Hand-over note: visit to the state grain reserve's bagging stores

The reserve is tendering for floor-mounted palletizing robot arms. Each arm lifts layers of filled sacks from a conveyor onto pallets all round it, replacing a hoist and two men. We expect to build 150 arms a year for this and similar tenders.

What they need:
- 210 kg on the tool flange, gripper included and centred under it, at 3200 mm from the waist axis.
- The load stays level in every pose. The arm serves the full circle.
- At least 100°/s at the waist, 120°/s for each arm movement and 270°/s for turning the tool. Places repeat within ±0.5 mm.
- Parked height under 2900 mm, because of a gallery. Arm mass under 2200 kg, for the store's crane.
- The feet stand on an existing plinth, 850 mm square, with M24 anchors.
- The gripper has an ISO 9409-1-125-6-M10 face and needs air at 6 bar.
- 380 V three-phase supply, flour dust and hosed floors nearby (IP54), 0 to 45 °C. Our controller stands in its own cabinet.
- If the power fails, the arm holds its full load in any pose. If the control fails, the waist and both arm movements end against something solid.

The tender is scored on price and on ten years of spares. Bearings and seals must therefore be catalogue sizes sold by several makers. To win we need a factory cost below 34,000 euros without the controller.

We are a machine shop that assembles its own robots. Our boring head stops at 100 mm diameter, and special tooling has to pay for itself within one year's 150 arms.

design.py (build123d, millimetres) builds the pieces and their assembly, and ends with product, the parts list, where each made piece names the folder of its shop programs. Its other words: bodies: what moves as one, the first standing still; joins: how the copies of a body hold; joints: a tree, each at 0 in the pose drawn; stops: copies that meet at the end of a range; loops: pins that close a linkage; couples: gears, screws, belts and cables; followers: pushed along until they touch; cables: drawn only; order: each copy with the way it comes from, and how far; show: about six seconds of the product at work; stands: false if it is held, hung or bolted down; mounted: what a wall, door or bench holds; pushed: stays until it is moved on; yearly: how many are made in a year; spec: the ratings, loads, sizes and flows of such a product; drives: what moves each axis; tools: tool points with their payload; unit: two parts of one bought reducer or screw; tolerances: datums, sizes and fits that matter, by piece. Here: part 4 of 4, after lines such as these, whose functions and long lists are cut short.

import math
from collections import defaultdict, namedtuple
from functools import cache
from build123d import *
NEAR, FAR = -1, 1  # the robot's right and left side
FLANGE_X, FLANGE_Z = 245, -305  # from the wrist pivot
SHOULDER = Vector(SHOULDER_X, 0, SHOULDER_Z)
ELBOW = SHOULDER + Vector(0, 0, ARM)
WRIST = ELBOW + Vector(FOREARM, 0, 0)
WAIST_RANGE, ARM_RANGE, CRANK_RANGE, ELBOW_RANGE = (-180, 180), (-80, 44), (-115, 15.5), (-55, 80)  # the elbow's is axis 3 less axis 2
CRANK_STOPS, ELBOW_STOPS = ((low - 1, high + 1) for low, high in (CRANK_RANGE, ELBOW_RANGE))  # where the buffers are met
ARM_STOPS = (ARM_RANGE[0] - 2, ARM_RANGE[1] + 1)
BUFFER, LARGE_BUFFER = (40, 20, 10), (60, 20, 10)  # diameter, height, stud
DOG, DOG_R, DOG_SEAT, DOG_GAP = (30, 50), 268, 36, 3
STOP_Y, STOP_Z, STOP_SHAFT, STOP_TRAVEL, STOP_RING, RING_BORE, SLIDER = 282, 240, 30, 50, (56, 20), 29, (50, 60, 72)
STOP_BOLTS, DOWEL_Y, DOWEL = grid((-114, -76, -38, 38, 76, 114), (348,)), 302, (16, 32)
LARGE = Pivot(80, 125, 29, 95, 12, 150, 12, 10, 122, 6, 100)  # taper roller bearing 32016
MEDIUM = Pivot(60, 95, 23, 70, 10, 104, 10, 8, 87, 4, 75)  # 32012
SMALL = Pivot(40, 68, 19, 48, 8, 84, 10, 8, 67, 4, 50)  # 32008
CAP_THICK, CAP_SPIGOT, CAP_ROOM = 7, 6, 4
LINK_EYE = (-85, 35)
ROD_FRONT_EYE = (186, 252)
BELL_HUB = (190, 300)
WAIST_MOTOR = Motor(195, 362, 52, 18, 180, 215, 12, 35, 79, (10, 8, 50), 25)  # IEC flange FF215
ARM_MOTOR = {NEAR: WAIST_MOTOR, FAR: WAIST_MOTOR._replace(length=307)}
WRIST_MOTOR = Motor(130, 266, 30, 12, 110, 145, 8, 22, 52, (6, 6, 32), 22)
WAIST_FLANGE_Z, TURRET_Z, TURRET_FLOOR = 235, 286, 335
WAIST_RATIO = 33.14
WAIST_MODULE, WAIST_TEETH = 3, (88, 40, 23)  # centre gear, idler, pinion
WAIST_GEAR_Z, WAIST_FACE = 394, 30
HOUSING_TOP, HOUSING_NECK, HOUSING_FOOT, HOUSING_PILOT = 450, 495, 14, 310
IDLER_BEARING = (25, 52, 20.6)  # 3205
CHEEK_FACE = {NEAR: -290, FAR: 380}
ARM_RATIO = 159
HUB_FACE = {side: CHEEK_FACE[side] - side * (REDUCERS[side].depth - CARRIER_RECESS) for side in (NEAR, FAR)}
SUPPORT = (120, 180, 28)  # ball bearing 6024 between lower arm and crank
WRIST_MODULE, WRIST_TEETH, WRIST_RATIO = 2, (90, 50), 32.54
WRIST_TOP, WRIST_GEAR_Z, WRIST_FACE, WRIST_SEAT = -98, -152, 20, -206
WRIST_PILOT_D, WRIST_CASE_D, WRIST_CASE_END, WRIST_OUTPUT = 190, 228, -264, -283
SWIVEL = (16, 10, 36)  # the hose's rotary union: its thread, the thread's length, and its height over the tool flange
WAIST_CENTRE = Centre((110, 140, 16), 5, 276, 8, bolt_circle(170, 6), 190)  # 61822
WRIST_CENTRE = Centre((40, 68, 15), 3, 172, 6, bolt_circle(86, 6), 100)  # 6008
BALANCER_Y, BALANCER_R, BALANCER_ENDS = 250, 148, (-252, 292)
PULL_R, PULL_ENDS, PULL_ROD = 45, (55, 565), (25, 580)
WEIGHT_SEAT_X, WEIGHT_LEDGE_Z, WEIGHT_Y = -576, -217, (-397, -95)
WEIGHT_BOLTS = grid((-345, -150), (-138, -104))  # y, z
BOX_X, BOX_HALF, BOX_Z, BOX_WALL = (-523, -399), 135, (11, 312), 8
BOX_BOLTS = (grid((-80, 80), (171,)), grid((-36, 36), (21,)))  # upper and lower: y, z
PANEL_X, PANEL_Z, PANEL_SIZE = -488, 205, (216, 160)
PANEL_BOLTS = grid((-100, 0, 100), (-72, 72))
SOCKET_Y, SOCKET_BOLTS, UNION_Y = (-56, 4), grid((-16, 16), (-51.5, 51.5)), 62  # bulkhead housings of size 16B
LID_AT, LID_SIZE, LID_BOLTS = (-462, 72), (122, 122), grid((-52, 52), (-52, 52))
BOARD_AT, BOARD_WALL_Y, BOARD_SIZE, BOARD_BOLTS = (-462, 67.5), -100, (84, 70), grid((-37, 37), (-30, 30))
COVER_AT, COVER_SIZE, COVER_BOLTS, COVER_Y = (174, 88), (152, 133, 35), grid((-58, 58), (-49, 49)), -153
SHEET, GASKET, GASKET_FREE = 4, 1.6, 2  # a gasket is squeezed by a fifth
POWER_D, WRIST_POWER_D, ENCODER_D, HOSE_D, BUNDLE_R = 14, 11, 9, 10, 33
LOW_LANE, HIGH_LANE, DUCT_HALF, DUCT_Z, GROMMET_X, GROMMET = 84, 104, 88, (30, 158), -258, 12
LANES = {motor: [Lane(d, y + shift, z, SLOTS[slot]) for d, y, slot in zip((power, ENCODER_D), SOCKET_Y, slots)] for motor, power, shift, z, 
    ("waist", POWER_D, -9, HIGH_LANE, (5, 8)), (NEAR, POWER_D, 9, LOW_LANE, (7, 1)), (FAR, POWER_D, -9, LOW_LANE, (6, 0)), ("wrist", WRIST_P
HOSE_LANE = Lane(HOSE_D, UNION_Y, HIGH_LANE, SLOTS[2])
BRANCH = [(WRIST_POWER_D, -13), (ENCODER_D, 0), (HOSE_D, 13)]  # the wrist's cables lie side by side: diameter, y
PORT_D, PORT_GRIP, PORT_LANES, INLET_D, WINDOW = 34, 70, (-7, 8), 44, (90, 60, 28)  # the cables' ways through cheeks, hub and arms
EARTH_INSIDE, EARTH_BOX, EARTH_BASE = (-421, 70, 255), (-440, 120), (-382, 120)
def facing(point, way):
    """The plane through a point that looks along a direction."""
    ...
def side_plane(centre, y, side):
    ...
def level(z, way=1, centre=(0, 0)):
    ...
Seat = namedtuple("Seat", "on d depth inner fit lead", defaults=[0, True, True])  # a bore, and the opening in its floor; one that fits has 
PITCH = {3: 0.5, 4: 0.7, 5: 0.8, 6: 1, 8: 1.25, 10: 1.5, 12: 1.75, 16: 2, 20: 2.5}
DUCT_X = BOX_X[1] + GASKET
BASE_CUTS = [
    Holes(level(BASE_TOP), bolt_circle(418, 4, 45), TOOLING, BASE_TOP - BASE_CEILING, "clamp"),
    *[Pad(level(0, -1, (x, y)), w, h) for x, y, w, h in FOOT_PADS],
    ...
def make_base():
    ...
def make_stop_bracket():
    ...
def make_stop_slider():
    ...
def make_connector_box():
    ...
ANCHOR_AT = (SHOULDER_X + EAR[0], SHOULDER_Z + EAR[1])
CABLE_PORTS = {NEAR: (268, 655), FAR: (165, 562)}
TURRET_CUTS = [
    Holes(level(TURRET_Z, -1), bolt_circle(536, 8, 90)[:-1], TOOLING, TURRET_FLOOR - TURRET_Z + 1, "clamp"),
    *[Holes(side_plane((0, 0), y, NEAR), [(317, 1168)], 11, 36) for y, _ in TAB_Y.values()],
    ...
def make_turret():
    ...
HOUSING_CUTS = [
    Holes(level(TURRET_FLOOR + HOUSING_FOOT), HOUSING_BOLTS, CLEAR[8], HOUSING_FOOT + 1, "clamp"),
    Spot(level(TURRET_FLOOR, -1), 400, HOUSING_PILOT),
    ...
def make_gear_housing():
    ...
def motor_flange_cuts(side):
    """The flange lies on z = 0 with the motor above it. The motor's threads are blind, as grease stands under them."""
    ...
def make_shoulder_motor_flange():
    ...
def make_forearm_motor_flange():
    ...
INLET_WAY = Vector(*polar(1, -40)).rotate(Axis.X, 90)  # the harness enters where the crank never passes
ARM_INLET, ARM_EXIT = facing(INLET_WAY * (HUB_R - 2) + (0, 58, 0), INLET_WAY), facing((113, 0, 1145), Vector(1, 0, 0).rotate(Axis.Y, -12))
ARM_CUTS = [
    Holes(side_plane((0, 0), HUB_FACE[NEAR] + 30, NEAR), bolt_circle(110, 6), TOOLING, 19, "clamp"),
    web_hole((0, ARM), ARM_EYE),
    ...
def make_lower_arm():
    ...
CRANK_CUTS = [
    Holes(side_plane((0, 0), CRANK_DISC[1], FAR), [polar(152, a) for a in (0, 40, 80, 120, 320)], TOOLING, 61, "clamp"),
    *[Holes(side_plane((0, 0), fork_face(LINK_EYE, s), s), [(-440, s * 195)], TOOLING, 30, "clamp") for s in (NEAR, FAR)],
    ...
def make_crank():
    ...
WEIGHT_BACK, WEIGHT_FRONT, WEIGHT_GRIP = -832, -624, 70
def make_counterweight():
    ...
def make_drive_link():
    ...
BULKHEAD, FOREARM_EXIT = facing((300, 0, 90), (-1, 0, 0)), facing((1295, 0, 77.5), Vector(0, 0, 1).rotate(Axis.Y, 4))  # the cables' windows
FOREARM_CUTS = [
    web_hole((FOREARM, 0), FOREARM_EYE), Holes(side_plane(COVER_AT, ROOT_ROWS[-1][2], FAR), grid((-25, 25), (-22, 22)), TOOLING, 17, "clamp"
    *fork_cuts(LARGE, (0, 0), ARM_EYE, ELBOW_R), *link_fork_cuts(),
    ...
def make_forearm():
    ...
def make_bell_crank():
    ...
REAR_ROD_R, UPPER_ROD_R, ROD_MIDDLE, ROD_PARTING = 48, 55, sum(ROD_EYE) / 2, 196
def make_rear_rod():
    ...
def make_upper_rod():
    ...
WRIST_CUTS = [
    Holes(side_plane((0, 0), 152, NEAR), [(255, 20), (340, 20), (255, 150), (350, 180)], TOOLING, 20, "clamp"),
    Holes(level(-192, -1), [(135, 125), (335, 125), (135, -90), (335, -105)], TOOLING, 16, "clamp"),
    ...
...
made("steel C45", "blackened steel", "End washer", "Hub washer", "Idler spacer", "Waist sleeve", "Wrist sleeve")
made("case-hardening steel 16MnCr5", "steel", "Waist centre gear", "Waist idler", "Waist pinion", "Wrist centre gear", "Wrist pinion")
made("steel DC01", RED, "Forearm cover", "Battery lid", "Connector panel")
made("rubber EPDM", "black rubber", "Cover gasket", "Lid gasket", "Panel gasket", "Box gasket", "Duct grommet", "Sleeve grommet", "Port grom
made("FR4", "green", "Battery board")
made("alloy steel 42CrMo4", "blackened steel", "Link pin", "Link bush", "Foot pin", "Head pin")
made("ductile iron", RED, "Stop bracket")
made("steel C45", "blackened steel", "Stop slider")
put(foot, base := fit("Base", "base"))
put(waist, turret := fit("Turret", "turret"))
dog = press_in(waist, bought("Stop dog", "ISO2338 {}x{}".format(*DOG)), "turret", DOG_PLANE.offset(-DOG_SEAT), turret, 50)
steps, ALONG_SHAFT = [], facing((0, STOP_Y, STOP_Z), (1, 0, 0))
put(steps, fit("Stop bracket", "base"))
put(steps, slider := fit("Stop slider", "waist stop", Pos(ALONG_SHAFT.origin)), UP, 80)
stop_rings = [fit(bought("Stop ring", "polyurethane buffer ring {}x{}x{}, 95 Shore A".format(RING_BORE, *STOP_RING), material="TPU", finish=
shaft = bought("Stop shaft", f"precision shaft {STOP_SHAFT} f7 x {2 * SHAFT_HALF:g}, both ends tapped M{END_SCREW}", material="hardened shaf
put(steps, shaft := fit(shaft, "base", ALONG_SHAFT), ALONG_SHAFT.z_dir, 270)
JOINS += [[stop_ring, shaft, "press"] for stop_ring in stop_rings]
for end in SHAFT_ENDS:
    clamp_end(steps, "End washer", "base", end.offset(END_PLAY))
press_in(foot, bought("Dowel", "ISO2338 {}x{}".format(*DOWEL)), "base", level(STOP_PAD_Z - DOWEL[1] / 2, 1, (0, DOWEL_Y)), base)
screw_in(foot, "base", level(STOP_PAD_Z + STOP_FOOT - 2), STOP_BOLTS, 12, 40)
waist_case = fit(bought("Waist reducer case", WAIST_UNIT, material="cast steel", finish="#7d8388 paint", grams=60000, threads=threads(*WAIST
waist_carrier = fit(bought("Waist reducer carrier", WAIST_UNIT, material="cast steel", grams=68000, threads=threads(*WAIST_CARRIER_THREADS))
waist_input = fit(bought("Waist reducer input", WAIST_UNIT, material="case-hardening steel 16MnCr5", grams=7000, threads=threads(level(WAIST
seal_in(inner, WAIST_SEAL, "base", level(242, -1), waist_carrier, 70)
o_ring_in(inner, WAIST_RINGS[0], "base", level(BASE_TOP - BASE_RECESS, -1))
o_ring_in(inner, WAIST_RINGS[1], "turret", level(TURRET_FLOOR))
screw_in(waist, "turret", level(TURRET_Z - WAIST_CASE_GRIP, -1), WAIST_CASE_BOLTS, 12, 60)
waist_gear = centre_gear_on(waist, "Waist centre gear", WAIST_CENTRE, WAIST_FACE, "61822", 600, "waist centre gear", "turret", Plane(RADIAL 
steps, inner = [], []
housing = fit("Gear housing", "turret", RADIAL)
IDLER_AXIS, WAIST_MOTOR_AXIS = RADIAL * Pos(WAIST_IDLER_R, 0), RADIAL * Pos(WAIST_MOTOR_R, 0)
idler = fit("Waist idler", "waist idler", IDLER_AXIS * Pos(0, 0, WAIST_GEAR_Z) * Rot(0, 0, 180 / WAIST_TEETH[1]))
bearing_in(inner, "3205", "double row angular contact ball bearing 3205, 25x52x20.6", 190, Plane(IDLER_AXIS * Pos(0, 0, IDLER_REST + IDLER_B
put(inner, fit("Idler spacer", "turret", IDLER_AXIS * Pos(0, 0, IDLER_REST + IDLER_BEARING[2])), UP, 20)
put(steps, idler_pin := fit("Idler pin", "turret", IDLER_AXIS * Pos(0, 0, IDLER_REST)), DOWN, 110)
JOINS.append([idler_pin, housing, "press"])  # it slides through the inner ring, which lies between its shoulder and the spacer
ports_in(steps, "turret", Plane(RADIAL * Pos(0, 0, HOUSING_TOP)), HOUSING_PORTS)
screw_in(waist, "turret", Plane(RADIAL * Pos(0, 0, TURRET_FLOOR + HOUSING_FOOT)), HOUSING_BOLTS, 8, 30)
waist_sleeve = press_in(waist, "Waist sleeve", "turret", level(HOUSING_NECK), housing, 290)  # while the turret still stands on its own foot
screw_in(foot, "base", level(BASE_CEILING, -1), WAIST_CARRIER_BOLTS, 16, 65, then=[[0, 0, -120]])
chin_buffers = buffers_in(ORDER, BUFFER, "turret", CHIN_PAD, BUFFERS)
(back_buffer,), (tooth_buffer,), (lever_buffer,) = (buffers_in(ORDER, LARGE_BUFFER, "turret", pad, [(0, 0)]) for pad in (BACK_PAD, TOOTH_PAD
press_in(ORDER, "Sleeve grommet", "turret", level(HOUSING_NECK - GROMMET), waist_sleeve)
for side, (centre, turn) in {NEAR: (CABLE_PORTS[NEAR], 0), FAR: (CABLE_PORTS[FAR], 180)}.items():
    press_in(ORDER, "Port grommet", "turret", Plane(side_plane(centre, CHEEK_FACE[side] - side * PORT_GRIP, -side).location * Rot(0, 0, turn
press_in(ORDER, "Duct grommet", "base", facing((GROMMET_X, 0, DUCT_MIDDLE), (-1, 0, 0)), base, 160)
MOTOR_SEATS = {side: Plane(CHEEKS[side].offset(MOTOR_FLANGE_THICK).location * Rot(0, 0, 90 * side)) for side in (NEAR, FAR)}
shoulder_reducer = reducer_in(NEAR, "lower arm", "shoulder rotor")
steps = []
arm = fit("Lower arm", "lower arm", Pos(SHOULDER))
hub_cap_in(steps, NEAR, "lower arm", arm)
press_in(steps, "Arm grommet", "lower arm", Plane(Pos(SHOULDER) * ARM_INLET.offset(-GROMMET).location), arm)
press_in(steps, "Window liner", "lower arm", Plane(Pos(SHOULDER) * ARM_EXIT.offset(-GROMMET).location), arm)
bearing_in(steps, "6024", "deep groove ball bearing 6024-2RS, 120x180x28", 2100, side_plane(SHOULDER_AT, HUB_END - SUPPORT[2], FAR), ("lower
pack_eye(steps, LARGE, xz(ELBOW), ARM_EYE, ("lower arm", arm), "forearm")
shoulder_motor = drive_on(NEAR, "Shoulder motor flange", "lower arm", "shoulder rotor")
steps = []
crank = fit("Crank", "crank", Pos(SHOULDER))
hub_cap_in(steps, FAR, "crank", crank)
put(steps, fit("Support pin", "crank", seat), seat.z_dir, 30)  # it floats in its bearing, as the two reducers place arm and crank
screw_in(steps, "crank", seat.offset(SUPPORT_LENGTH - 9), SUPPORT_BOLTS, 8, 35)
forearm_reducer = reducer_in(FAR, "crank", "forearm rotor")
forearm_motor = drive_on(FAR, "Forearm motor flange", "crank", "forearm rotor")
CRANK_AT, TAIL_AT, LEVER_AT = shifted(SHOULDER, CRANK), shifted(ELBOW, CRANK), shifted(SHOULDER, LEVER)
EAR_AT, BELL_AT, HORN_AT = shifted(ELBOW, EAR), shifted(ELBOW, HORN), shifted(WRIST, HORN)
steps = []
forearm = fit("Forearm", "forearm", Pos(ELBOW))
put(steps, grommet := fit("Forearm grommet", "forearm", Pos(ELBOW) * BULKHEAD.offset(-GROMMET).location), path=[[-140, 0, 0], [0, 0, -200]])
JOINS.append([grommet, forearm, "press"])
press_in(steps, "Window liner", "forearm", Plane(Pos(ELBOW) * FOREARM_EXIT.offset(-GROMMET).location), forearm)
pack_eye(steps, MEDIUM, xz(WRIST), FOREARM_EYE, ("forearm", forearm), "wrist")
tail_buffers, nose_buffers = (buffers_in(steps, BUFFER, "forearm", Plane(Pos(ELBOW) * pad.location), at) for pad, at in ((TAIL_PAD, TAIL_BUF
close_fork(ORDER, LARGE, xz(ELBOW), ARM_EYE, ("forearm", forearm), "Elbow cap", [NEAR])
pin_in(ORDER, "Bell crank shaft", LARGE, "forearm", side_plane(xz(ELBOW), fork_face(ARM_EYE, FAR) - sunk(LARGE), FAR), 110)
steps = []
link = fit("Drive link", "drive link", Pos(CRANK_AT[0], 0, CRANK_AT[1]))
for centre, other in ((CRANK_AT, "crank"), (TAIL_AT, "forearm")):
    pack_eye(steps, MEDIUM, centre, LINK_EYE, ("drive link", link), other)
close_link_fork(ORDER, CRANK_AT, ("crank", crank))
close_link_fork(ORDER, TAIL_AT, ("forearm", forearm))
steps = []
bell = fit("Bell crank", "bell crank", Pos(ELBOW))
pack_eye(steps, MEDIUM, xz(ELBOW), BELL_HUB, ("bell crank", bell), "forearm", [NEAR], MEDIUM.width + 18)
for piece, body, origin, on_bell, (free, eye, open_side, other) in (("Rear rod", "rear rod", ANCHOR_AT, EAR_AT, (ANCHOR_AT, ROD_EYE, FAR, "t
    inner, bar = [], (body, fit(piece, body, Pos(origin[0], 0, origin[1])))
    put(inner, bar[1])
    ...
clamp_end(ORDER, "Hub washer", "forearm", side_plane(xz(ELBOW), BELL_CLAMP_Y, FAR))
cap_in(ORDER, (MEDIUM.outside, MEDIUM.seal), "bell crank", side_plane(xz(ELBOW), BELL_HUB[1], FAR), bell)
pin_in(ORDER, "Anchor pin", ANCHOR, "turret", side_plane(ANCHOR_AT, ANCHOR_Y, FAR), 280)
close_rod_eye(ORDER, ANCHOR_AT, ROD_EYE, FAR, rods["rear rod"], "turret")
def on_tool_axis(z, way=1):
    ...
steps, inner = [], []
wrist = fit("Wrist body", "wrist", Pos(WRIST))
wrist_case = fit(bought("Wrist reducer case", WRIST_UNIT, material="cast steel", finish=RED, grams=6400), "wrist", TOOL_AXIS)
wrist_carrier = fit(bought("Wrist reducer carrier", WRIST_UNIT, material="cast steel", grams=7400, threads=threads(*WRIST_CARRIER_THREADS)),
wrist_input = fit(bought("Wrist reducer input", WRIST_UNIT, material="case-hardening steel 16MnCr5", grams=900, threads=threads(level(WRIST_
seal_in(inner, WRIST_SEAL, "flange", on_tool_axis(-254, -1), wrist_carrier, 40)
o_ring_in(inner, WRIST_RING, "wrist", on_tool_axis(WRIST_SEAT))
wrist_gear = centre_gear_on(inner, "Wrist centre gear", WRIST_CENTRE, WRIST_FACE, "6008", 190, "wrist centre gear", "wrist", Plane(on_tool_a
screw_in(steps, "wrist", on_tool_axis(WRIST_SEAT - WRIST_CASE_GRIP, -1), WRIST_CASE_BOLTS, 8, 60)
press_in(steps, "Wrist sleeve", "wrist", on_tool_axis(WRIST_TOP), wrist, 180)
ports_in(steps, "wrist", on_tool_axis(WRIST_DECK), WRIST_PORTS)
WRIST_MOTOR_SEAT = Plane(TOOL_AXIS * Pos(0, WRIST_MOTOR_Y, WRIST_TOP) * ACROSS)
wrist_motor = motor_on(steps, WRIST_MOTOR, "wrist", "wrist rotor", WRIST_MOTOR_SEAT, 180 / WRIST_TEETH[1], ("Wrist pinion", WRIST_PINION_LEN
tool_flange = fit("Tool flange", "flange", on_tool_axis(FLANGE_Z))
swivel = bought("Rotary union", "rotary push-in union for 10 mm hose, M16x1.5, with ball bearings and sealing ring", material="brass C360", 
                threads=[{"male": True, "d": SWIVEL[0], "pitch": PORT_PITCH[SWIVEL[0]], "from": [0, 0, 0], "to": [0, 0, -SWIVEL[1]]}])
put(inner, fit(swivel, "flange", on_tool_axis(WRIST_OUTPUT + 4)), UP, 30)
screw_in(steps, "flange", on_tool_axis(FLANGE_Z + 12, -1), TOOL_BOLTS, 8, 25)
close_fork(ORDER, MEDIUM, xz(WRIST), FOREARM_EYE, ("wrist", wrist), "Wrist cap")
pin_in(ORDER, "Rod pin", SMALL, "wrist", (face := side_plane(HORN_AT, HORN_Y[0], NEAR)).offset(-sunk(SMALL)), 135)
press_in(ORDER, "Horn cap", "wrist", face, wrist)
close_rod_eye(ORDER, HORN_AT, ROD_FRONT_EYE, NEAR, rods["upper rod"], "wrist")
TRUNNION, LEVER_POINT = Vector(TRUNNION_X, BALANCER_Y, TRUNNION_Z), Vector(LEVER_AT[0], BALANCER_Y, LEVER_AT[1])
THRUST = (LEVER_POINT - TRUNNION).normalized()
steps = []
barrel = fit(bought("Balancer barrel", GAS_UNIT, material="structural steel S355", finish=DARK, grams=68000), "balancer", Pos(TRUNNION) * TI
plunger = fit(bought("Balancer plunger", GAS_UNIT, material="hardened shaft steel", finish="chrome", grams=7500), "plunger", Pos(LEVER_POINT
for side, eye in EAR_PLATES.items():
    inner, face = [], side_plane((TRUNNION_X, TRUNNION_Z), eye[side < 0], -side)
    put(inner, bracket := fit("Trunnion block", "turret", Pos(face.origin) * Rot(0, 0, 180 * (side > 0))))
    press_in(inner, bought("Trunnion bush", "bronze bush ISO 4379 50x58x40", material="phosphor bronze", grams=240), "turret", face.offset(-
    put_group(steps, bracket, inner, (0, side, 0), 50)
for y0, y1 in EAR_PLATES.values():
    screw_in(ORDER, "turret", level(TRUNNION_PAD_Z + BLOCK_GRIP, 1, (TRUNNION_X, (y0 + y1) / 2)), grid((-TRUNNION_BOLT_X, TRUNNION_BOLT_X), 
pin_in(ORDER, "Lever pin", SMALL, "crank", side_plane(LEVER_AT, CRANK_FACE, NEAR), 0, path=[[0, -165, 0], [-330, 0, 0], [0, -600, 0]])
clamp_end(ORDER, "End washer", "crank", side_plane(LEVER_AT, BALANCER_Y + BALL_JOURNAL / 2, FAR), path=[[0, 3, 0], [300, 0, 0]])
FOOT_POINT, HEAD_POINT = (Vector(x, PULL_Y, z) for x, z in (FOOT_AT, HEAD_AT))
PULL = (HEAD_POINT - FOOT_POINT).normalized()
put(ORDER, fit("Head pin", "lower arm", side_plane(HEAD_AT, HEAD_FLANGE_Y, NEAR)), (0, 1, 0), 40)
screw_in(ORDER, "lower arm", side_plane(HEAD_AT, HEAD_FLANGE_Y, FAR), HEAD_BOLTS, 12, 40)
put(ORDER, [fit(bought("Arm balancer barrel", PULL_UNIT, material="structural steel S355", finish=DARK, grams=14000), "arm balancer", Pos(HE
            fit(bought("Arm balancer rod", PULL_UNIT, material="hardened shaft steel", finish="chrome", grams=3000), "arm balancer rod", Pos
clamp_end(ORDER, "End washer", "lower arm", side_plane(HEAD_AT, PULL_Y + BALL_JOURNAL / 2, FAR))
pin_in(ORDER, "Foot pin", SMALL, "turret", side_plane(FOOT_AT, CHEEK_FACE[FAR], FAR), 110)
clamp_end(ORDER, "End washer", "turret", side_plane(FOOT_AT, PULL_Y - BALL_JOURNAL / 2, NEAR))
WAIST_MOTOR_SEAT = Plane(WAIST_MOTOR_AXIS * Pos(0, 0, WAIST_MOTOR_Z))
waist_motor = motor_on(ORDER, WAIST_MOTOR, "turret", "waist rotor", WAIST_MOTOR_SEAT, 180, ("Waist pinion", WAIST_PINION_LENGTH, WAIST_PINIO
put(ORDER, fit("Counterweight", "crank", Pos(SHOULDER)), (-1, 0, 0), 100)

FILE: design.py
screw_in(ORDER, "crank", facing(SHOULDER + Vector(WEIGHT_SEAT_X - WEIGHT_GRIP, 0, 0), (-1, 0, 0)), [(y, -z) for y, z in WEIGHT_BOLTS], 16, 90, then=[[-130, 0, 0]])

# ---- connector box and covers
steps = []
put(steps, fit("Connector box", "base"))
wall = side_plane(BOARD_AT, BOARD_WALL_Y, NEAR)
BOARD_SEAT = wall.offset(STANDOFF)
post = bought("Standoff", f"hexagon standoff M3x{STANDOFF}, male and female", material="brass C360", grams=2,
              threads=[{"male": True, "d": 3, "pitch": PITCH[3], "from": [0, 0, 0], "to": [0, 0, -6]}, *threads(level(STANDOFF), [(0, 0)], 3, 6)])
put(steps, [fit(post, "base", wall.location * Pos(p)) for p in BOARD_BOLTS], wall.z_dir, 60)
put(steps, fit("Battery board", "base", BOARD_SEAT), wall.z_dir, 60)
screw_in(steps, "base", BOARD_SEAT.offset(BOARD_THICK), BOARD_BOLTS, 3, 6, then=[[0, -40, 0]])
gasket_on(ORDER, "Box gasket", "base", facing((DUCT_X, 0, BOX_GASKET_Z), (-1, 0, 0)))
put_group(ORDER, "connector box", steps, (-1, 0, 0), 60)
screw_in(ORDER, "base", facing((BOX_X[1] - BOX_WALL, 0, 0), (-1, 0, 0)), [(y, -z) for y, z in BOX_BOLTS[0]], 8, 25, then=[[-120, 0, 0]], locked=True)
screw_in(ORDER, "base", facing((BOX_X[0] + 9, 0, 0), (-1, 0, 0)), [(y, -z) for y, z in BOX_BOLTS[1]], 8, 130, locked=True)
EARTH_LUGS = [earth_on(ORDER, plane, turn) for plane, turn in ((facing(EARTH_INSIDE, (-1, 0, 0)), 180), (side_plane(EARTH_BOX, BOX_HALF, FAR), 90), (side_plane(EARTH_BASE, BOX_HALF, FAR), 90))]
steps, PANEL_SEAT = [], facing((PANEL_X, 0, PANEL_Z), (-1, 0, 0))
face = PANEL_SEAT.offset(GASKET + SHEET)
put(steps, fit("Connector panel", "base", PANEL_SEAT.offset(GASKET)))
for y, name, sold_as in zip(SOCKET_Y, ("Power socket", "Signal socket"), ("keyed bulkhead connector 16B, 12 poles 40 A 690 V, 2 poles 10 A and earth", "keyed bulkhead connector 16B, 40 poles 10 A, shielded")):
    put(steps, fit(bought(name, sold_as, material="aluminium A380", finish="grey paint", grams=320), "base", face.location * Pos(y, 0)), face.z_dir, 30)
    screw_in(steps, "base", face.offset(4), [(y + u, v) for u, v in SOCKET_BOLTS], 4, 10, locked=True)
for name, sold_as, grams, male, reach, place in (("Air union", "push-in bulkhead union for 10 mm hose, M20x1", 55, True, -20, 0), ("Union nut", "lock nut M20x1 for a bulkhead union", 9, False, 6, -SHEET - 6)):
    piece = bought(name, sold_as, material="brass C360", finish="nickel", grams=grams, threads=[{"male": male, "d": 20, "pitch": 1, "from": [0, 0, 0], "to": [0, 0, reach]}])
    put(steps, fit(piece, "base", face.location * Pos(UNION_Y, 0, place)), face.z_dir * (1 if male else -1), 30)
gasket_on(ORDER, "Panel gasket", "base", PANEL_SEAT)
put_group(ORDER, "connector panel", steps, face.z_dir, 80)
screw_in(ORDER, "base", face, PANEL_BOLTS, 5, 12, locked=True)
sheet_on(ORDER, "Battery lid", "Lid gasket", BATTERY_LID, "base", side_plane(LID_AT, -BOX_HALF, NEAR), 12, finish=RED)
sheet_on(ORDER, "Forearm cover", "Cover gasket", FOREARM_COVER, "forearm", side_plane(shifted(ELBOW, COVER_AT), COVER_Y, NEAR), 12, finish=RED)

# ---- harness: every cable runs from the connector panel through the duct and up the waist sleeve
X, Y, Z = Vector(1, 0, 0), Vector(0, 1, 0), Vector(0, 0, 1)
TAILS_X, BEND, EARTH_D = PANEL_X - GASKET - SHEET + 18, 46, 5
CABLES = []  # each is threaded through its grommets before its plugs are fitted


def cable(d, finish, *runs):
    """Each run is a body with its points and their directions."""
    CABLES.append({"d": d, "finish": finish, "through": [[body, [round(c, 1) for c in Vector(point)], [round(c, 3) for c in Vector(way).normalized()]] for body, *points in runs for point, way in points]})


def riser(lane):
    """From a socket's tail to the top of the sleeve."""
    (_, y, low, (u, v)), upper = lane, lane.z == HIGH_LANE
    top, x = (232, TAILS_X + BEND + 12) if upper else (low + 2 * BEND, TAILS_X + BEND)
    tail = [((TAILS_X, y, top), X), ((x, y, top + TAILS_X - x), -Z)] + ([((x, y, low + BEND), -Z)] if upper else [])
    return ("base", *tail, ((x + BEND, y, low), X), ((GROMMET_X, y, low), X), ((u - BEND - 10, v, low), X), ((u, v, low + BEND + 10), Z)), ("turret", ((u, v, HOUSING_NECK - GROMMET), Z), ((u, v, HOUSING_NECK), Z))


def to_socket(seat, motor, side, lead):
    """The last points of a motor's cable, which comes along the motor from its flange."""
    mouth = seat.from_local_coords(plug_at(motor, side))
    return (mouth - seat.z_dir * lead, seat.z_dir), (mouth, seat.z_dir)


def by_waist_motor(radial, across, z, way):
    return WAIST_MOTOR_SEAT.from_local_coords((radial, across, z)), WAIST_MOTOR_SEAT.from_local_coords(way) - WAIST_MOTOR_SEAT.origin

def to_wrist(y):
    """Through a slack loop in the turret's bowl, up the lower arm in a slack wave, through a second loop in front of the elbow, and along the forearm."""
    lane, hub, arm, ahead = ARM_INLET.origin.Y + y, SHOULDER + ARM_INLET.origin + Y * y, SHOULDER + Y * y, ELBOW + Y * y
    return [("turret", ((85, lane - 18, 590), X + Y * 0.35), ((165, lane, 510), X * 0.35 - Z), ((225, lane, 452), X), ((278, lane, 505), X * 0.3 + Z), ((322, lane, 630), X * 0.4 + Z), ((385, lane, 688), X + Z * 0.3)),
            ("lower arm", (hub + INLET_WAY * 4, -INLET_WAY), (hub - INLET_WAY * GROMMET, -INLET_WAY), (arm + (92, 28, 0), Z - Y * 0.15),
             (arm + (45, -75, 330), Z), (arm + (95, 55, 680), Z), (arm + (50, 0, 1000), Z), (arm + ARM_EXIT.offset(-GROMMET / 2).origin, X * 0.42 + Z),
             (ahead + (116, 0, -60), Z), (ahead + (106, 0, 60), Z)),
            ("forearm", (ahead + (160, 0, 140), X), (ahead + (258, 0, 96), X - Z * 0.3), (ahead + BULKHEAD.origin, X), (ahead + BULKHEAD.offset(-GROMMET).origin, X), (ahead + (893, 0, 45), X - Z * 0.1),
             (ahead + (1190, 0, 20), X), (ahead + FOREARM_EXIT.offset(-GROMMET / 2).origin, X + Z * 0.55), (ahead + (1385, 0, 88), X))]


for side, d, finish in ((-1, POWER_D, "black rubber"), (1, ENCODER_D, "black plastic")):
    k, apart = side > 0, 8 * side
    base, turret_top = riser(LANES["waist"][k])
    cable(d, finish, base, (*turret_top, ((50, -95, 592 + apart), X * 0.4 - Y), by_waist_motor(-70, 112, 30 + apart, X), by_waist_motor(66, 112, 30 + apart, X),
                            by_waist_motor(124, 62 + apart, 42 + apart, Z * 0.4 - Y), *to_socket(WAIST_MOTOR_SEAT, WAIST_MOTOR, side, 150)))
    for cheek, over in ((NEAR, ((110, -85 + apart, 566), X - Y * 0.8 + Z * 0.4)), (FAR, ((45 - 2 * apart, 120, 552), X * 0.6 + Y))):
        (port_x, port_z), out = CABLE_PORTS[cheek], Y * cheek
        grip = Vector(port_x - cheek * PORT_LANES[k], CHEEK_FACE[cheek], port_z) - out * PORT_GRIP
        base, turret_top = riser(LANES[cheek][k])
        cable(d, finish, base, (*turret_top, over, (grip - out * 20, out), (grip + out * 110, out), *to_socket(MOTOR_SEATS[cheek], ARM_MOTOR[cheek], side, 30)))
    base, turret_top = riser(LANES["wrist"][k])
    cable(BRANCH[k][0], finish, base, turret_top, *to_wrist(BRANCH[k][1]),
          ("wrist", (WRIST + (120 + apart, 7 * side - 35, 20), X * 0.5 - Y * 0.5 - Z), (WRIST + (148 + 1.5 * apart, -165, -62), X * 0.1 - Y), *to_socket(WRIST_MOTOR_SEAT, WRIST_MOTOR, side, 70)))
base, turret_top = riser(HOSE_LANE)
cable(HOSE_D, "blue plastic", ("base", ((TAILS_X + 2, UNION_Y, PANEL_Z), X), ((TAILS_X + BEND + 11, UNION_Y, PANEL_Z - 50), -Z), *base[4:]), turret_top, *to_wrist(BRANCH[2][1]),
      ("wrist", (WRIST + (150, 14, 40), X - Z * 0.7), (on_tool_axis(WRIST_TOP).origin, -Z), (on_tool_axis(WRIST_OUTPUT + 4 + SWIVEL[2]).origin, -Z)))
cable(EARTH_D, "#9bb52a plastic", ("base", ((TAILS_X, SOCKET_Y[0], PANEL_Z + 40), X), (EARTH_LUGS[0][0], -EARTH_LUGS[0][1])))
cable(EARTH_D, "#9bb52a plastic", ("base", EARTH_LUGS[1], ((EARTH_LUGS[1][0] + EARTH_LUGS[2][0]) / 2 - Z * 29, X), (EARTH_LUGS[2][0], -EARTH_LUGS[2][1])))
BATTERY_PLUG = (0, 27)
cable(5, "black plastic", ("base", (BOARD_SEAT.from_local_coords((*BATTERY_PLUG, BOARD_THICK + 4)), Z), ((-452, -85, 128), Y + Z * 0.2), ((-450, -20, 140), Y + Z * 0.6), ((-448, SOCKET_Y[1], 180), Z), ((TAILS_X, SOCKET_Y[1], PANEL_Z), -X)))


def copies(piece, shape):
    return [place * shape for place in PLACES[piece]]


if __name__ == "__main__":
    assembly = Compound(children=[
        PLACES["Base"][0] * make_base(),  # Base-1
        PLACES["Gear housing"][0] * make_gear_housing(),  # Gear housing-1
        PLACES["Lower arm"][0] * make_lower_arm(),  # Lower arm-1
        PLACES["Crank"][0] * make_crank(),  # Crank-1
        PLACES["Drive link"][0] * make_drive_link(),  # Drive link-1
        PLACES["Bell crank"][0] * make_bell_crank(),  # Bell crank-1
        PLACES["Rear rod"][0] * make_rear_rod(),  # Rear rod-1
        PLACES["Turret"][0] * make_turret(),  # Turret-1
        PLACES["Shoulder motor flange"][0] * make_shoulder_motor_flange(),  # Shoulder motor flange-1
        PLACES["Forearm motor flange"][0] * make_forearm_motor_flange(),  # Forearm motor flange-1
        *copies("Trunnion block", make_trunnion_block()),  # Trunnion block
        PLACES["Counterweight"][0] * make_counterweight(),  # Counterweight-1
        PLACES["Forearm"][0] * make_forearm(),  # Forearm-1
        PLACES["Upper rod"][0] * make_upper_rod(),  # Upper rod-1
        PLACES["Wrist body"][0] * make_wrist_body(),  # Wrist body-1
        PLACES["Connector box"][0] * make_connector_box(),  # Connector box-1
        PLACES["Elbow cap"][0] * make_elbow_cap(),  # Elbow cap-1
        *copies("Tail cap", make_tail_cap()),  # Tail cap
        *copies("Wrist cap", make_wrist_cap()),  # Wrist cap
        PLACES["Horn cap"][0] * make_horn_cap(),  # Horn cap-1
        *copies("Bell crank cap", make_bell_crank_cap()),  # Bell crank cap
        PLACES["Elbow pin"][0] * make_elbow_pin(),  # Elbow pin-1
        *copies("Fork pin", make_fork_pin()),  # Fork pin
        PLACES["Bell crank shaft"][0] * make_bell_crank_shaft(),  # Bell crank shaft-1
        *copies("Rod pin", make_rod_pin()),  # Rod pin
        PLACES["Anchor pin"][0] * make_anchor_pin(),  # Anchor pin-1
        PLACES["Lever pin"][0] * make_lever_pin(),  # Lever pin-1
        PLACES["Support pin"][0] * make_support_pin(),  # Support pin-1
        PLACES["Idler pin"][0] * make_idler_pin(),  # Idler pin-1
        PLACES["Tool flange"][0] * make_tool_flange(),  # Tool flange-1
        *copies("End washer", make_end_washer()),  # End washer
        *copies("Hub washer", make_hub_washer()),  # Hub washer
        PLACES["Idler spacer"][0] * make_idler_spacer(),  # Idler spacer-1
        PLACES["Waist sleeve"][0] * make_waist_sleeve(),  # Waist sleeve-1
        PLACES["Wrist sleeve"][0] * make_wrist_sleeve(),  # Wrist sleeve-1
        PLACES["Waist centre gear"][0] * make_waist_centre_gear(),  # Waist centre gear-1
        PLACES["Waist idler"][0] * make_waist_idler(),  # Waist idler-1
        PLACES["Waist pinion"][0] * make_waist_pinion(),  # Waist pinion-1
        PLACES["Wrist centre gear"][0] * make_wrist_centre_gear(),  # Wrist centre gear-1
        PLACES["Wrist pinion"][0] * make_wrist_pinion(),  # Wrist pinion-1
        PLACES["Forearm cover"][0] * make_forearm_cover(),  # Forearm cover-1
        PLACES["Battery lid"][0] * make_battery_lid(),  # Battery lid-1
        PLACES["Connector panel"][0] * make_connector_panel(),  # Connector panel-1
        PLACES["Cover gasket"][0] * make_cover_gasket(),  # Cover gasket-1
        PLACES["Lid gasket"][0] * make_lid_gasket(),  # Lid gasket-1
        PLACES["Panel gasket"][0] * make_panel_gasket(),  # Panel gasket-1
        PLACES["Box gasket"][0] * make_box_gasket(),  # Box gasket-1
        PLACES["Duct grommet"][0] * make_duct_grommet(),  # Duct grommet-1
        PLACES["Sleeve grommet"][0] * make_sleeve_grommet(),  # Sleeve grommet-1
        *copies("Port grommet", make_port_grommet()),  # Port grommet
        PLACES["Arm grommet"][0] * make_arm_grommet(),  # Arm grommet-1
        PLACES["Forearm grommet"][0] * make_forearm_grommet(),  # Forearm grommet-1
        *copies("Window liner", make_window_liner()),  # Window liner
        PLACES["Battery board"][0] * make_battery_board(),  # Battery board-1
        *copies("Link pin", make_link_pin()),  # Link pin
        *copies("Link bush", make_link_bush()),  # Link bush
        PLACES["Foot pin"][0] * make_foot_pin(),  # Foot pin-1
        PLACES["Head pin"][0] * make_head_pin(),  # Head pin-1
        PLACES["Stop bracket"][0] * make_stop_bracket(),  # Stop bracket-1
        PLACES["Stop slider"][0] * make_stop_slider(),  # Stop slider-1
        PLACES["Stop dog"][0] * dowel(*DOG),  # Stop dog-1
        *copies("Stop ring", ring(RING_BORE, STOP_RING[0], 0, STOP_RING[1])),  # Stop ring
        PLACES["Stop shaft"][0] * stop_shaft(),  # Stop shaft-1
        PLACES["Dowel"][0] * dowel(*DOWEL),  # Dowel-1
        PLACES["Waist reducer case"][0] * waist_reducer_case(),  # Waist reducer case-1
        PLACES["Waist reducer carrier"][0] * waist_reducer_carrier(),  # Waist reducer carrier-1
        PLACES["Waist reducer input"][0] * hollow_input(WAIST_CENTRE, WAIST_GEAR_Z, 252, 120),  # Waist reducer input-1
        PLACES["Lip seal 110x130x12"][0] * lip_seal(110, 130, 12),  # Lip seal 110x130x12-1
        PLACES["O-ring 315x2.5"][0] * o_ring(317.5),  # O-ring 315x2.5-1
        PLACES["O-ring 320x2.5"][0] * o_ring(322.5),  # O-ring 320x2.5-1
        *copies("Cap screw M12x60", cap_screw(12, 60)),  # Cap screw M12x60
        *copies("Cap screw M16x65", cap_screw(16, 65)),  # Cap screw M16x65
        *copies("Stop buffer", rubber_buffer(BUFFER)),  # Stop buffer
        *copies("Large stop buffer", rubber_buffer(LARGE_BUFFER)),  # Large stop buffer
        *copies("Cap screw M8x40 with thread lock", cap_screw(8, 40)),  # Cap screw M8x40 with thread lock
        PLACES["Bearing 61822 outer ring"][0] * ball_ring(WAIST_CENTRE.bearing, outer=True),  # Bearing 61822 outer ring-1
        PLACES["Bearing 61822 inner ring"][0] * ball_ring(WAIST_CENTRE.bearing, outer=False),  # Bearing 61822 inner ring-1
        PLACES["Bearing 3205 outer ring"][0] * ball_ring(IDLER_BEARING, outer=True),  # Bearing 3205 outer ring-1
        PLACES["Bearing 3205 inner ring"][0] * ball_ring(IDLER_BEARING, outer=False),  # Bearing 3205 inner ring-1
        *copies("Grease nipple", grease_nipple()),  # Grease nipple
        *copies("Drain plug", screw_plug()),  # Drain plug
        *copies("Cap screw M8x30", cap_screw(8, 30)),  # Cap screw M8x30
        PLACES["Shoulder reducer case"][0] * arm_reducer_case(NEAR),  # Shoulder reducer case-1
        PLACES["Shoulder reducer carrier"][0] * arm_reducer_carrier(NEAR),  # Shoulder reducer carrier-1
        PLACES["Shoulder reducer input"][0] * arm_reducer_input(),  # Shoulder reducer input-1
        PLACES["O-ring 330x2.5"][0] * o_ring(332.5),  # O-ring 330x2.5-1
        *copies("O-ring 280x2.5", o_ring(282.5)),  # O-ring 280x2.5
        *copies("Sealing cap 160x15", sealing_cap(160, 15)),  # Sealing cap 160x15
        PLACES["Bearing 6024 outer ring"][0] * ball_ring(SUPPORT, outer=True),  # Bearing 6024 outer ring-1
        PLACES["Bearing 6024 inner ring"][0] * ball_ring(SUPPORT, outer=False),  # Bearing 6024 inner ring-1
        *copies("Bearing 32016 outer ring", taper_ring(LARGE, outer=True)),  # Bearing 32016 outer ring
        *copies("Bearing 32016 inner ring", taper_ring(LARGE, outer=False)),  # Bearing 32016 inner ring
        *copies("Shim 80", shim_ring(LARGE)),  # Shim 80
        *copies("Lip seal 95x125x12", lip_seal(95, 125, 12)),  # Lip seal 95x125x12
        *copies("Cap screw M16x160", cap_screw(16, 160)),  # Cap screw M16x160
        *copies("Cap screw M8x100", cap_screw(8, 100)),  # Cap screw M8x100
        *copies("Main motor", motor_case(WAIST_MOTOR)),  # Main motor
        *copies("Main motor rotor", motor_rotor(WAIST_MOTOR)),  # Main motor rotor
        *copies("O-ring 185x2.5", o_ring(187.5)),  # O-ring 185x2.5
        *copies("Key 10x8x50", shaft_key(WAIST_MOTOR)),  # Key 10x8x50
        *copies("Cap screw M12x30", cap_screw(12, 30)),  # Cap screw M12x30
        *copies("Cap screw M8x35", cap_screw(8, 35)),  # Cap screw M8x35
        PLACES["Forearm reducer case"][0] * arm_reducer_case(FAR),  # Forearm reducer case-1
        PLACES["Forearm reducer carrier"][0] * arm_reducer_carrier(FAR),  # Forearm reducer carrier-1
        PLACES["Forearm reducer input"][0] * arm_reducer_input(),  # Forearm reducer input-1
        PLACES["O-ring 225x2.5"][0] * o_ring(227.5),  # O-ring 225x2.5-1
        *copies("Cap screw M16x130", cap_screw(16, 130)),  # Cap screw M16x130
        *copies("Cap screw M8x40", cap_screw(8, 40)),  # Cap screw M8x40
        PLACES["Forearm motor"][0] * motor_case(ARM_MOTOR[FAR]),  # Forearm motor-1
        PLACES["Forearm motor rotor"][0] * motor_rotor(ARM_MOTOR[FAR]),  # Forearm motor rotor-1
        *copies("Bearing 32012 outer ring", taper_ring(MEDIUM, outer=True)),  # Bearing 32012 outer ring
        *copies("Bearing 32012 inner ring", taper_ring(MEDIUM, outer=False)),  # Bearing 32012 inner ring
        *copies("Shim 60", shim_ring(MEDIUM)),  # Shim 60
        *copies("Lip seal 70x95x10", lip_seal(70, 95, 10)),  # Lip seal 70x95x10
        *copies("Cap screw M10x30", cap_screw(10, 30)),  # Cap screw M10x30
        *copies("Cap screw M8x25", cap_screw(8, 25)),  # Cap screw M8x25
        *copies("Bearing 32008 outer ring", taper_ring(SMALL, outer=True)),  # Bearing 32008 outer ring
        *copies("Bearing 32008 inner ring", taper_ring(SMALL, outer=False)),  # Bearing 32008 inner ring
        *copies("Shim 40", shim_ring(SMALL)),  # Shim 40
        *copies("Lip seal 48x68x8", lip_seal(48, 68, 8)),  # Lip seal 48x68x8
        *copies("Countersunk screw M10x25 with thread lock", sunk_screw(10, 25)),  # Countersunk screw M10x25 with thread lock
        *copies("Sealing cap 68x8", sealing_cap(68, 8)),  # Sealing cap 68x8
        PLACES["Sealing cap 95x10"][0] * sealing_cap(95, 10),  # Sealing cap 95x10-1
        PLACES["Wrist reducer case"][0] * wrist_reducer_case(),  # Wrist reducer case-1
        PLACES["Wrist reducer carrier"][0] * wrist_reducer_carrier(),  # Wrist reducer carrier-1
        PLACES["Wrist reducer input"][0] * hollow_input(WRIST_CENTRE, WRIST_GEAR_Z, -235, 48),  # Wrist reducer input-1
        PLACES["Lip seal 40x52x7"][0] * lip_seal(40, 52, 7),  # Lip seal 40x52x7-1
        PLACES["O-ring 192x2.5"][0] * o_ring(194.5),  # O-ring 192x2.5-1
        *copies("Cap screw M6x30 with thread lock", cap_screw(6, 30)),  # Cap screw M6x30 with thread lock
        PLACES["Bearing 6008 outer ring"][0] * ball_ring(WRIST_CENTRE.bearing, outer=True),  # Bearing 6008 outer ring-1
        PLACES["Bearing 6008 inner ring"][0] * ball_ring(WRIST_CENTRE.bearing, outer=False),  # Bearing 6008 inner ring-1
        *copies("Cap screw M8x60", cap_screw(8, 60)),  # Cap screw M8x60
        PLACES["Wrist motor"][0] * motor_case(WRIST_MOTOR),  # Wrist motor-1
        PLACES["Wrist motor rotor"][0] * motor_rotor(WRIST_MOTOR),  # Wrist motor rotor-1
        PLACES["O-ring 115x2.5"][0] * o_ring(117.5),  # O-ring 115x2.5-1
        PLACES["Key 6x6x32"][0] * shaft_key(WRIST_MOTOR),  # Key 6x6x32-1
        PLACES["Washer M8"][0] * wide_washer(8),  # Washer M8-1
        PLACES["Cap screw M8x20 with thread lock"][0] * cap_screw(8, 20),  # Cap screw M8x20 with thread lock-1
        PLACES["Rotary union"][0] * rotary_union(),  # Rotary union-1
        PLACES["Balancer barrel"][0] * balancer_barrel(),  # Balancer barrel-1
        PLACES["Balancer plunger"][0] * balancer_plunger(PLUNGER_D, PLUNGER_LENGTH),  # Balancer plunger-1
        PLACES["Arm balancer barrel"][0] * pulling_barrel(),  # Arm balancer barrel-1
        PLACES["Arm balancer rod"][0] * balancer_plunger(*PULL_ROD),  # Arm balancer rod-1
        *copies("Trunnion bush", trunnion_bush()),  # Trunnion bush
        *copies("Cap screw M12x120", cap_screw(12, 120)),  # Cap screw M12x120
        PLACES["Washer M12"][0] * wide_washer(12),  # Washer M12-1
        PLACES["Cap screw M12x30 with thread lock"][0] * cap_screw(12, 30),  # Cap screw M12x30 with thread lock-1
        *copies("Cap screw M12x40", cap_screw(12, 40)),  # Cap screw M12x40
        *copies("Cap screw M16x90", cap_screw(16, 90)),  # Cap screw M16x90
        *copies("Standoff", standoff()),  # Standoff
        *copies("Cap screw M3x6", cap_screw(3, 6)),  # Cap screw M3x6
        *copies("Cap screw M8x25 with thread lock", cap_screw(8, 25)),  # Cap screw M8x25 with thread lock
        *copies("Cap screw M8x130 with thread lock", cap_screw(8, 130)),  # Cap screw M8x130 with thread lock
        *copies("Serrated washer M6", serrated_washer()),  # Serrated washer M6
        *copies("Earth lug", earth_lug()),  # Earth lug
        *copies("Cap screw M6x12", cap_screw(6, 12)),  # Cap screw M6x12
        PLACES["Power socket"][0] * bulkhead_socket(),  # Power socket-1
        *copies("Cap screw M4x10 with thread lock", cap_screw(4, 10)),  # Cap screw M4x10 with thread lock
        PLACES["Signal socket"][0] * bulkhead_socket(),  # Signal socket-1
        PLACES["Air union"][0] * bulkhead_union(),  # Air union-1
        PLACES["Union nut"][0] * union_nut(),  # Union nut-1
        *copies("Cap screw M5x12 with thread lock", cap_screw(5, 12)),  # Cap screw M5x12 with thread lock
        *copies("Countersunk screw M4x12 with thread lock", sunk_screw(4, 12)),  # Countersunk screw M4x12 with thread lock
    ])


def hinge(name, on, moves, at, axis=(0, 1, 0), **more):
    return {"name": name, "type": "hinge", "on": on, "moves": moves, "at": list(at), "axis": list(axis), **more}


def across(point, y=0):
    return [point[0], y, point[1]]


def close_seats(cuts):
    """Seats too wide for the boring head are milled, measured and corrected to IT7."""
    return {"general": "ISO 2768-mK", "features": [{"at": list(cut.on.offset(-cut.depth / 2).origin), "d": cut.d, "size": "JS7"} for cut in cuts if isinstance(cut, Seat) and cut.d > 100]}


LINK_MID = sum(LINK_EYE) / 2

product = {
    "name": "Four-axis palletizing robot arm, 210 kg, 3200 mm",
    "yearly": 150,
    "pieces": PIECES,
    "bodies": dict(BODIES),
    "joins": JOINS,
    # Axis 2 counts backward and axis 3 upward, both against the turret.
    # The ranges are the controller's. Buffers lie just past both ends of axes 1 to 3, and of the angle between the arms.
    # The controller also keeps the angle between the arms, 90 - axis 2 + axis 3, within 35 to 170 degrees; here each axis has only its own range
    "joints": [
        hinge("axis 1", "base", "turret", (0, 0, WAIST_FLANGE_Z), UP, range=list(WAIST_RANGE)),
        hinge("axis 2", "turret", "lower arm", SHOULDER + Vector(0, HUB_FACE[NEAR], 0), (0, -1, 0), range=list(ARM_RANGE)),
        hinge("axis 3", "turret", "crank", SHOULDER + Vector(0, HUB_FACE[FAR], 0), (0, -1, 0), range=list(CRANK_RANGE), after={"axis 2": -62}),
        hinge("elbow", "lower arm", "forearm", ELBOW),
        hinge("crank pin", "crank", "drive link", across(CRANK_AT, LINK_MID)),
        hinge("bell crank pivot", "forearm", "bell crank", across(xz(ELBOW), sum(BELL_HUB) / 2)),
        hinge("rear rod foot", "turret", "rear rod", across(ANCHOR_AT, ROD_MIDDLE)),
        hinge("upper rod pivot", "bell crank", "upper rod", across(BELL_AT, ROD_MIDDLE)),
        hinge("wrist pivot", "forearm", "wrist", WRIST),
        hinge("axis 4", "wrist", "flange", on_tool_axis(WRIST_CASE_END).origin, UP, range=[-360, 360]),
        hinge("trunnion", "turret", "balancer", TRUNNION),
        {"name": "balancer stroke", "type": "slide", "on": "balancer", "moves": "plunger", "at": list(TRUNNION + THRUST * BALANCER_ENDS[1]), "axis": list(THRUST)},
        hinge("arm balancer foot", "turret", "arm balancer rod", FOOT_POINT),
        {"name": "arm balancer stroke", "type": "slide", "on": "arm balancer rod", "moves": "arm balancer", "at": list(HEAD_POINT - PULL * PULL_ENDS[1]), "axis": list(PULL)},
        {"name": "waist stop", "type": "slide", "on": "base", "moves": "waist stop", "at": list(ALONG_SHAFT.origin), "axis": [1, 0, 0], "range": [-STOP_TRAVEL, STOP_TRAVEL]},
        hinge("waist centre gear", "turret", "waist centre gear", (0, 0, WAIST_GEAR_Z), UP),
        hinge("waist idler", "turret", "waist idler", IDLER_AXIS.position + Vector(0, 0, WAIST_GEAR_Z + 10), UP),
        hinge("waist rotor", "turret", "waist rotor", WAIST_MOTOR_SEAT.origin, UP),
        hinge("shoulder rotor", "turret", "shoulder rotor", MOTOR_SEATS[NEAR].origin, (0, -1, 0)),
        hinge("forearm rotor", "turret", "forearm rotor", MOTOR_SEATS[FAR].origin, (0, -1, 0)),
        hinge("wrist centre gear", "wrist", "wrist centre gear", on_tool_axis(WRIST_GEAR_Z).origin, UP),
        hinge("wrist rotor", "wrist", "wrist rotor", WRIST_MOTOR_SEAT.origin, UP),
    ],
    "stops": [{"joint": joint, "at": at, "between": [moving, buffer]} for joint, ends, moving, buffers in (
        ("waist stop", (-STOP_TRAVEL, STOP_TRAVEL), slider, stop_rings), ("axis 2", ARM_STOPS, arm, (chin_buffers[1], back_buffer)), ("axis 3", CRANK_STOPS, crank, (tooth_buffer, lever_buffer)),
        ("elbow", [-angle for angle in ELBOW_STOPS], arm, (nose_buffers[0], tail_buffers[0]))) for at, buffer in zip(ends, buffers)],
    "followers": [{"joint": "waist stop", "between": [slider, dog], "pushed": True}],
    "loops": [
        {"between": ["drive link", "forearm"], "at": across(TAIL_AT, LINK_MID), "axis": [0, 1, 0]},
        {"between": ["rear rod", "bell crank"], "at": across(EAR_AT, ROD_MIDDLE), "axis": [0, 1, 0]},
        {"between": ["upper rod", "wrist"], "at": across(HORN_AT, sum(ROD_FRONT_EYE) / 2), "axis": [0, 1, 0]},
        {"between": ["plunger", "crank"], "at": list(LEVER_POINT), "axis": [0, 1, 0]},
        {"between": ["arm balancer", "lower arm"], "at": list(HEAD_POINT), "axis": [0, 1, 0]},
    ],
    "couples": [
        {"follows": "waist centre gear", "drive": "axis 1", "ratio": WAIST_RATIO, "between": [waist_input, waist_carrier], "unit": True},
        {"follows": "waist idler", "drive": "waist centre gear", "ratio": -WAIST_TEETH[0] / WAIST_TEETH[1], "between": [idler, waist_gear]},
        {"follows": "waist rotor", "drive": "waist idler", "ratio": -WAIST_TEETH[1] / WAIST_TEETH[2], "between": [waist_motor[2], idler]},
        {"follows": "shoulder rotor", "drive": "axis 2", "ratio": ARM_RATIO, "between": [shoulder_reducer[2], shoulder_reducer[1]], "unit": True},
        {"follows": "forearm rotor", "drive": "axis 3", "ratio": ARM_RATIO, "between": [forearm_reducer[2], forearm_reducer[1]], "unit": True},
        {"follows": "wrist centre gear", "drive": "axis 4", "ratio": -WRIST_RATIO, "between": [wrist_input, wrist_carrier], "unit": True},
        {"follows": "wrist rotor", "drive": "wrist centre gear", "ratio": -WRIST_TEETH[0] / WRIST_TEETH[1], "between": [wrist_motor[2], wrist_gear]},
    ],
    # Motor torque x ratio x 0.85, or the reducer's own rating where that is lower.
    # The three large motors give their rated torque up to 1500 rpm and less above it, so "rated" and "speed" don't hold at once
    "drives": [
        {"joint": "axis 1", "by": list(waist_motor[:2]), "rated": 3920, "peak": 9800, "speed": 120, "brake": True},
        {"joint": "axis 2", "by": list(shoulder_motor[:2]), "rated": 6480, "peak": 16200, "speed": 140, "brake": True},
        {"joint": "axis 3", "by": list(forearm_motor[:2]), "rated": 4730, "peak": 11900, "speed": 140, "brake": True},
        {"joint": "axis 4", "by": list(wrist_motor[:2]), "rated": 485, "peak": 1225, "speed": 305, "brake": True},
    ],
    "tools": [{"on": tool_flange, "at": list(on_tool_axis(FLANGE_Z).origin), "payload_kg": 210}],
    # Supply, from the controller's cabinet, which also holds the four servo drives and the stop circuit that cuts them and drops the brakes:
    #   400 V motor phases through the power socket, each drive behind its own fuses: axes 1 and 2 27 A (67 A peak, 4 mm2), axis 3 21 A (52 A peak, 4 mm2), axis 4 9 A (28 A peak, 1.5 mm2);
    #   earth from the power socket to each motor in its cable, and by 6 mm2 leads to the connector box and on to the base;
    #   24 V, 4.5 A for the four brakes, from the stop circuit's brake relay through one pair of the power socket, then a pair in each motor cable;
    #   5 V, 0.8 A for the four encoders, with their data and the winding sensors, through the signal socket and one encoder cable each;
    #   3.6 V, 0.4 mA from the battery board, each cell behind its fuse and diode, through the signal socket into the encoder cables, while the cabinet is off;
    #   air at 6 bar from the union to the tool.
    "cables": CABLES,
    "order": ORDER,
    "show": [
        {"move": {"axis 2": -48, "axis 3": -50}, "seconds": 1.2},
        {"move": {"axis 2": -10, "axis 3": -5}, "seconds": 1.0},
        {"move": {"axis 1": -100, "axis 4": 190}, "seconds": 1.3},
        {"move": {"axis 2": -65, "axis 3": -35}, "seconds": 1.1},
        {"move": {"axis 2": 10, "axis 3": 5}, "seconds": 1.1},
        {"move": {"axis 1": 0, "axis 2": 0, "axis 3": 0, "axis 4": 0}, "seconds": 1.3},
    ],
    "stands": False,
    "mounted": ["Base-1"],  # on eight M24 anchors, which belong to the floor
    # The watts are an estimate of the mean draw in a palletizing cycle.
    "spec": {"grams": 1950000, "volts": 380, "watts": 9000, "ip": 54, "celsius": [0, 45], "mates": [[tool_flange, "PCD 125"]],
             "flows": [{"of": "air", "bar": 6, "in": [TAILS_X - 34, UNION_Y, PANEL_Z], "out": [TAILS_X, UNION_Y, PANEL_Z], "bore": 8}]},  # through the union; the hose is one of the cables
    "tolerances": {name: close_seats(cuts) for name, cuts in (("Base", BASE_CUTS), ("Turret", TURRET_CUTS), ("Gear housing", HOUSING_CUTS), ("Lower arm", ARM_CUTS), ("Crank", CRANK_CUTS), ("Forearm", FOREARM_CUTS),
                                                              ("Wrist body", WRIST_CUTS), ("Shoulder motor flange", motor_flange_cuts(NEAR)), ("Forearm motor flange", motor_flange_cuts(FAR)))}
    | {name: {"general": "ISO 2768-mK", "features": [{"at": [0, 0, -CAP_SPIGOT / 2], "d": turning.outside[0][0], "size": "js7"}]}
       for name, turning in (("Elbow cap", ELBOW_CAP), ("Tail cap", TAIL_CAP), ("Wrist cap", WRIST_CAP), ("Horn cap", HORN_CAP), ("Bell crank cap", BELL_CAP))},
}
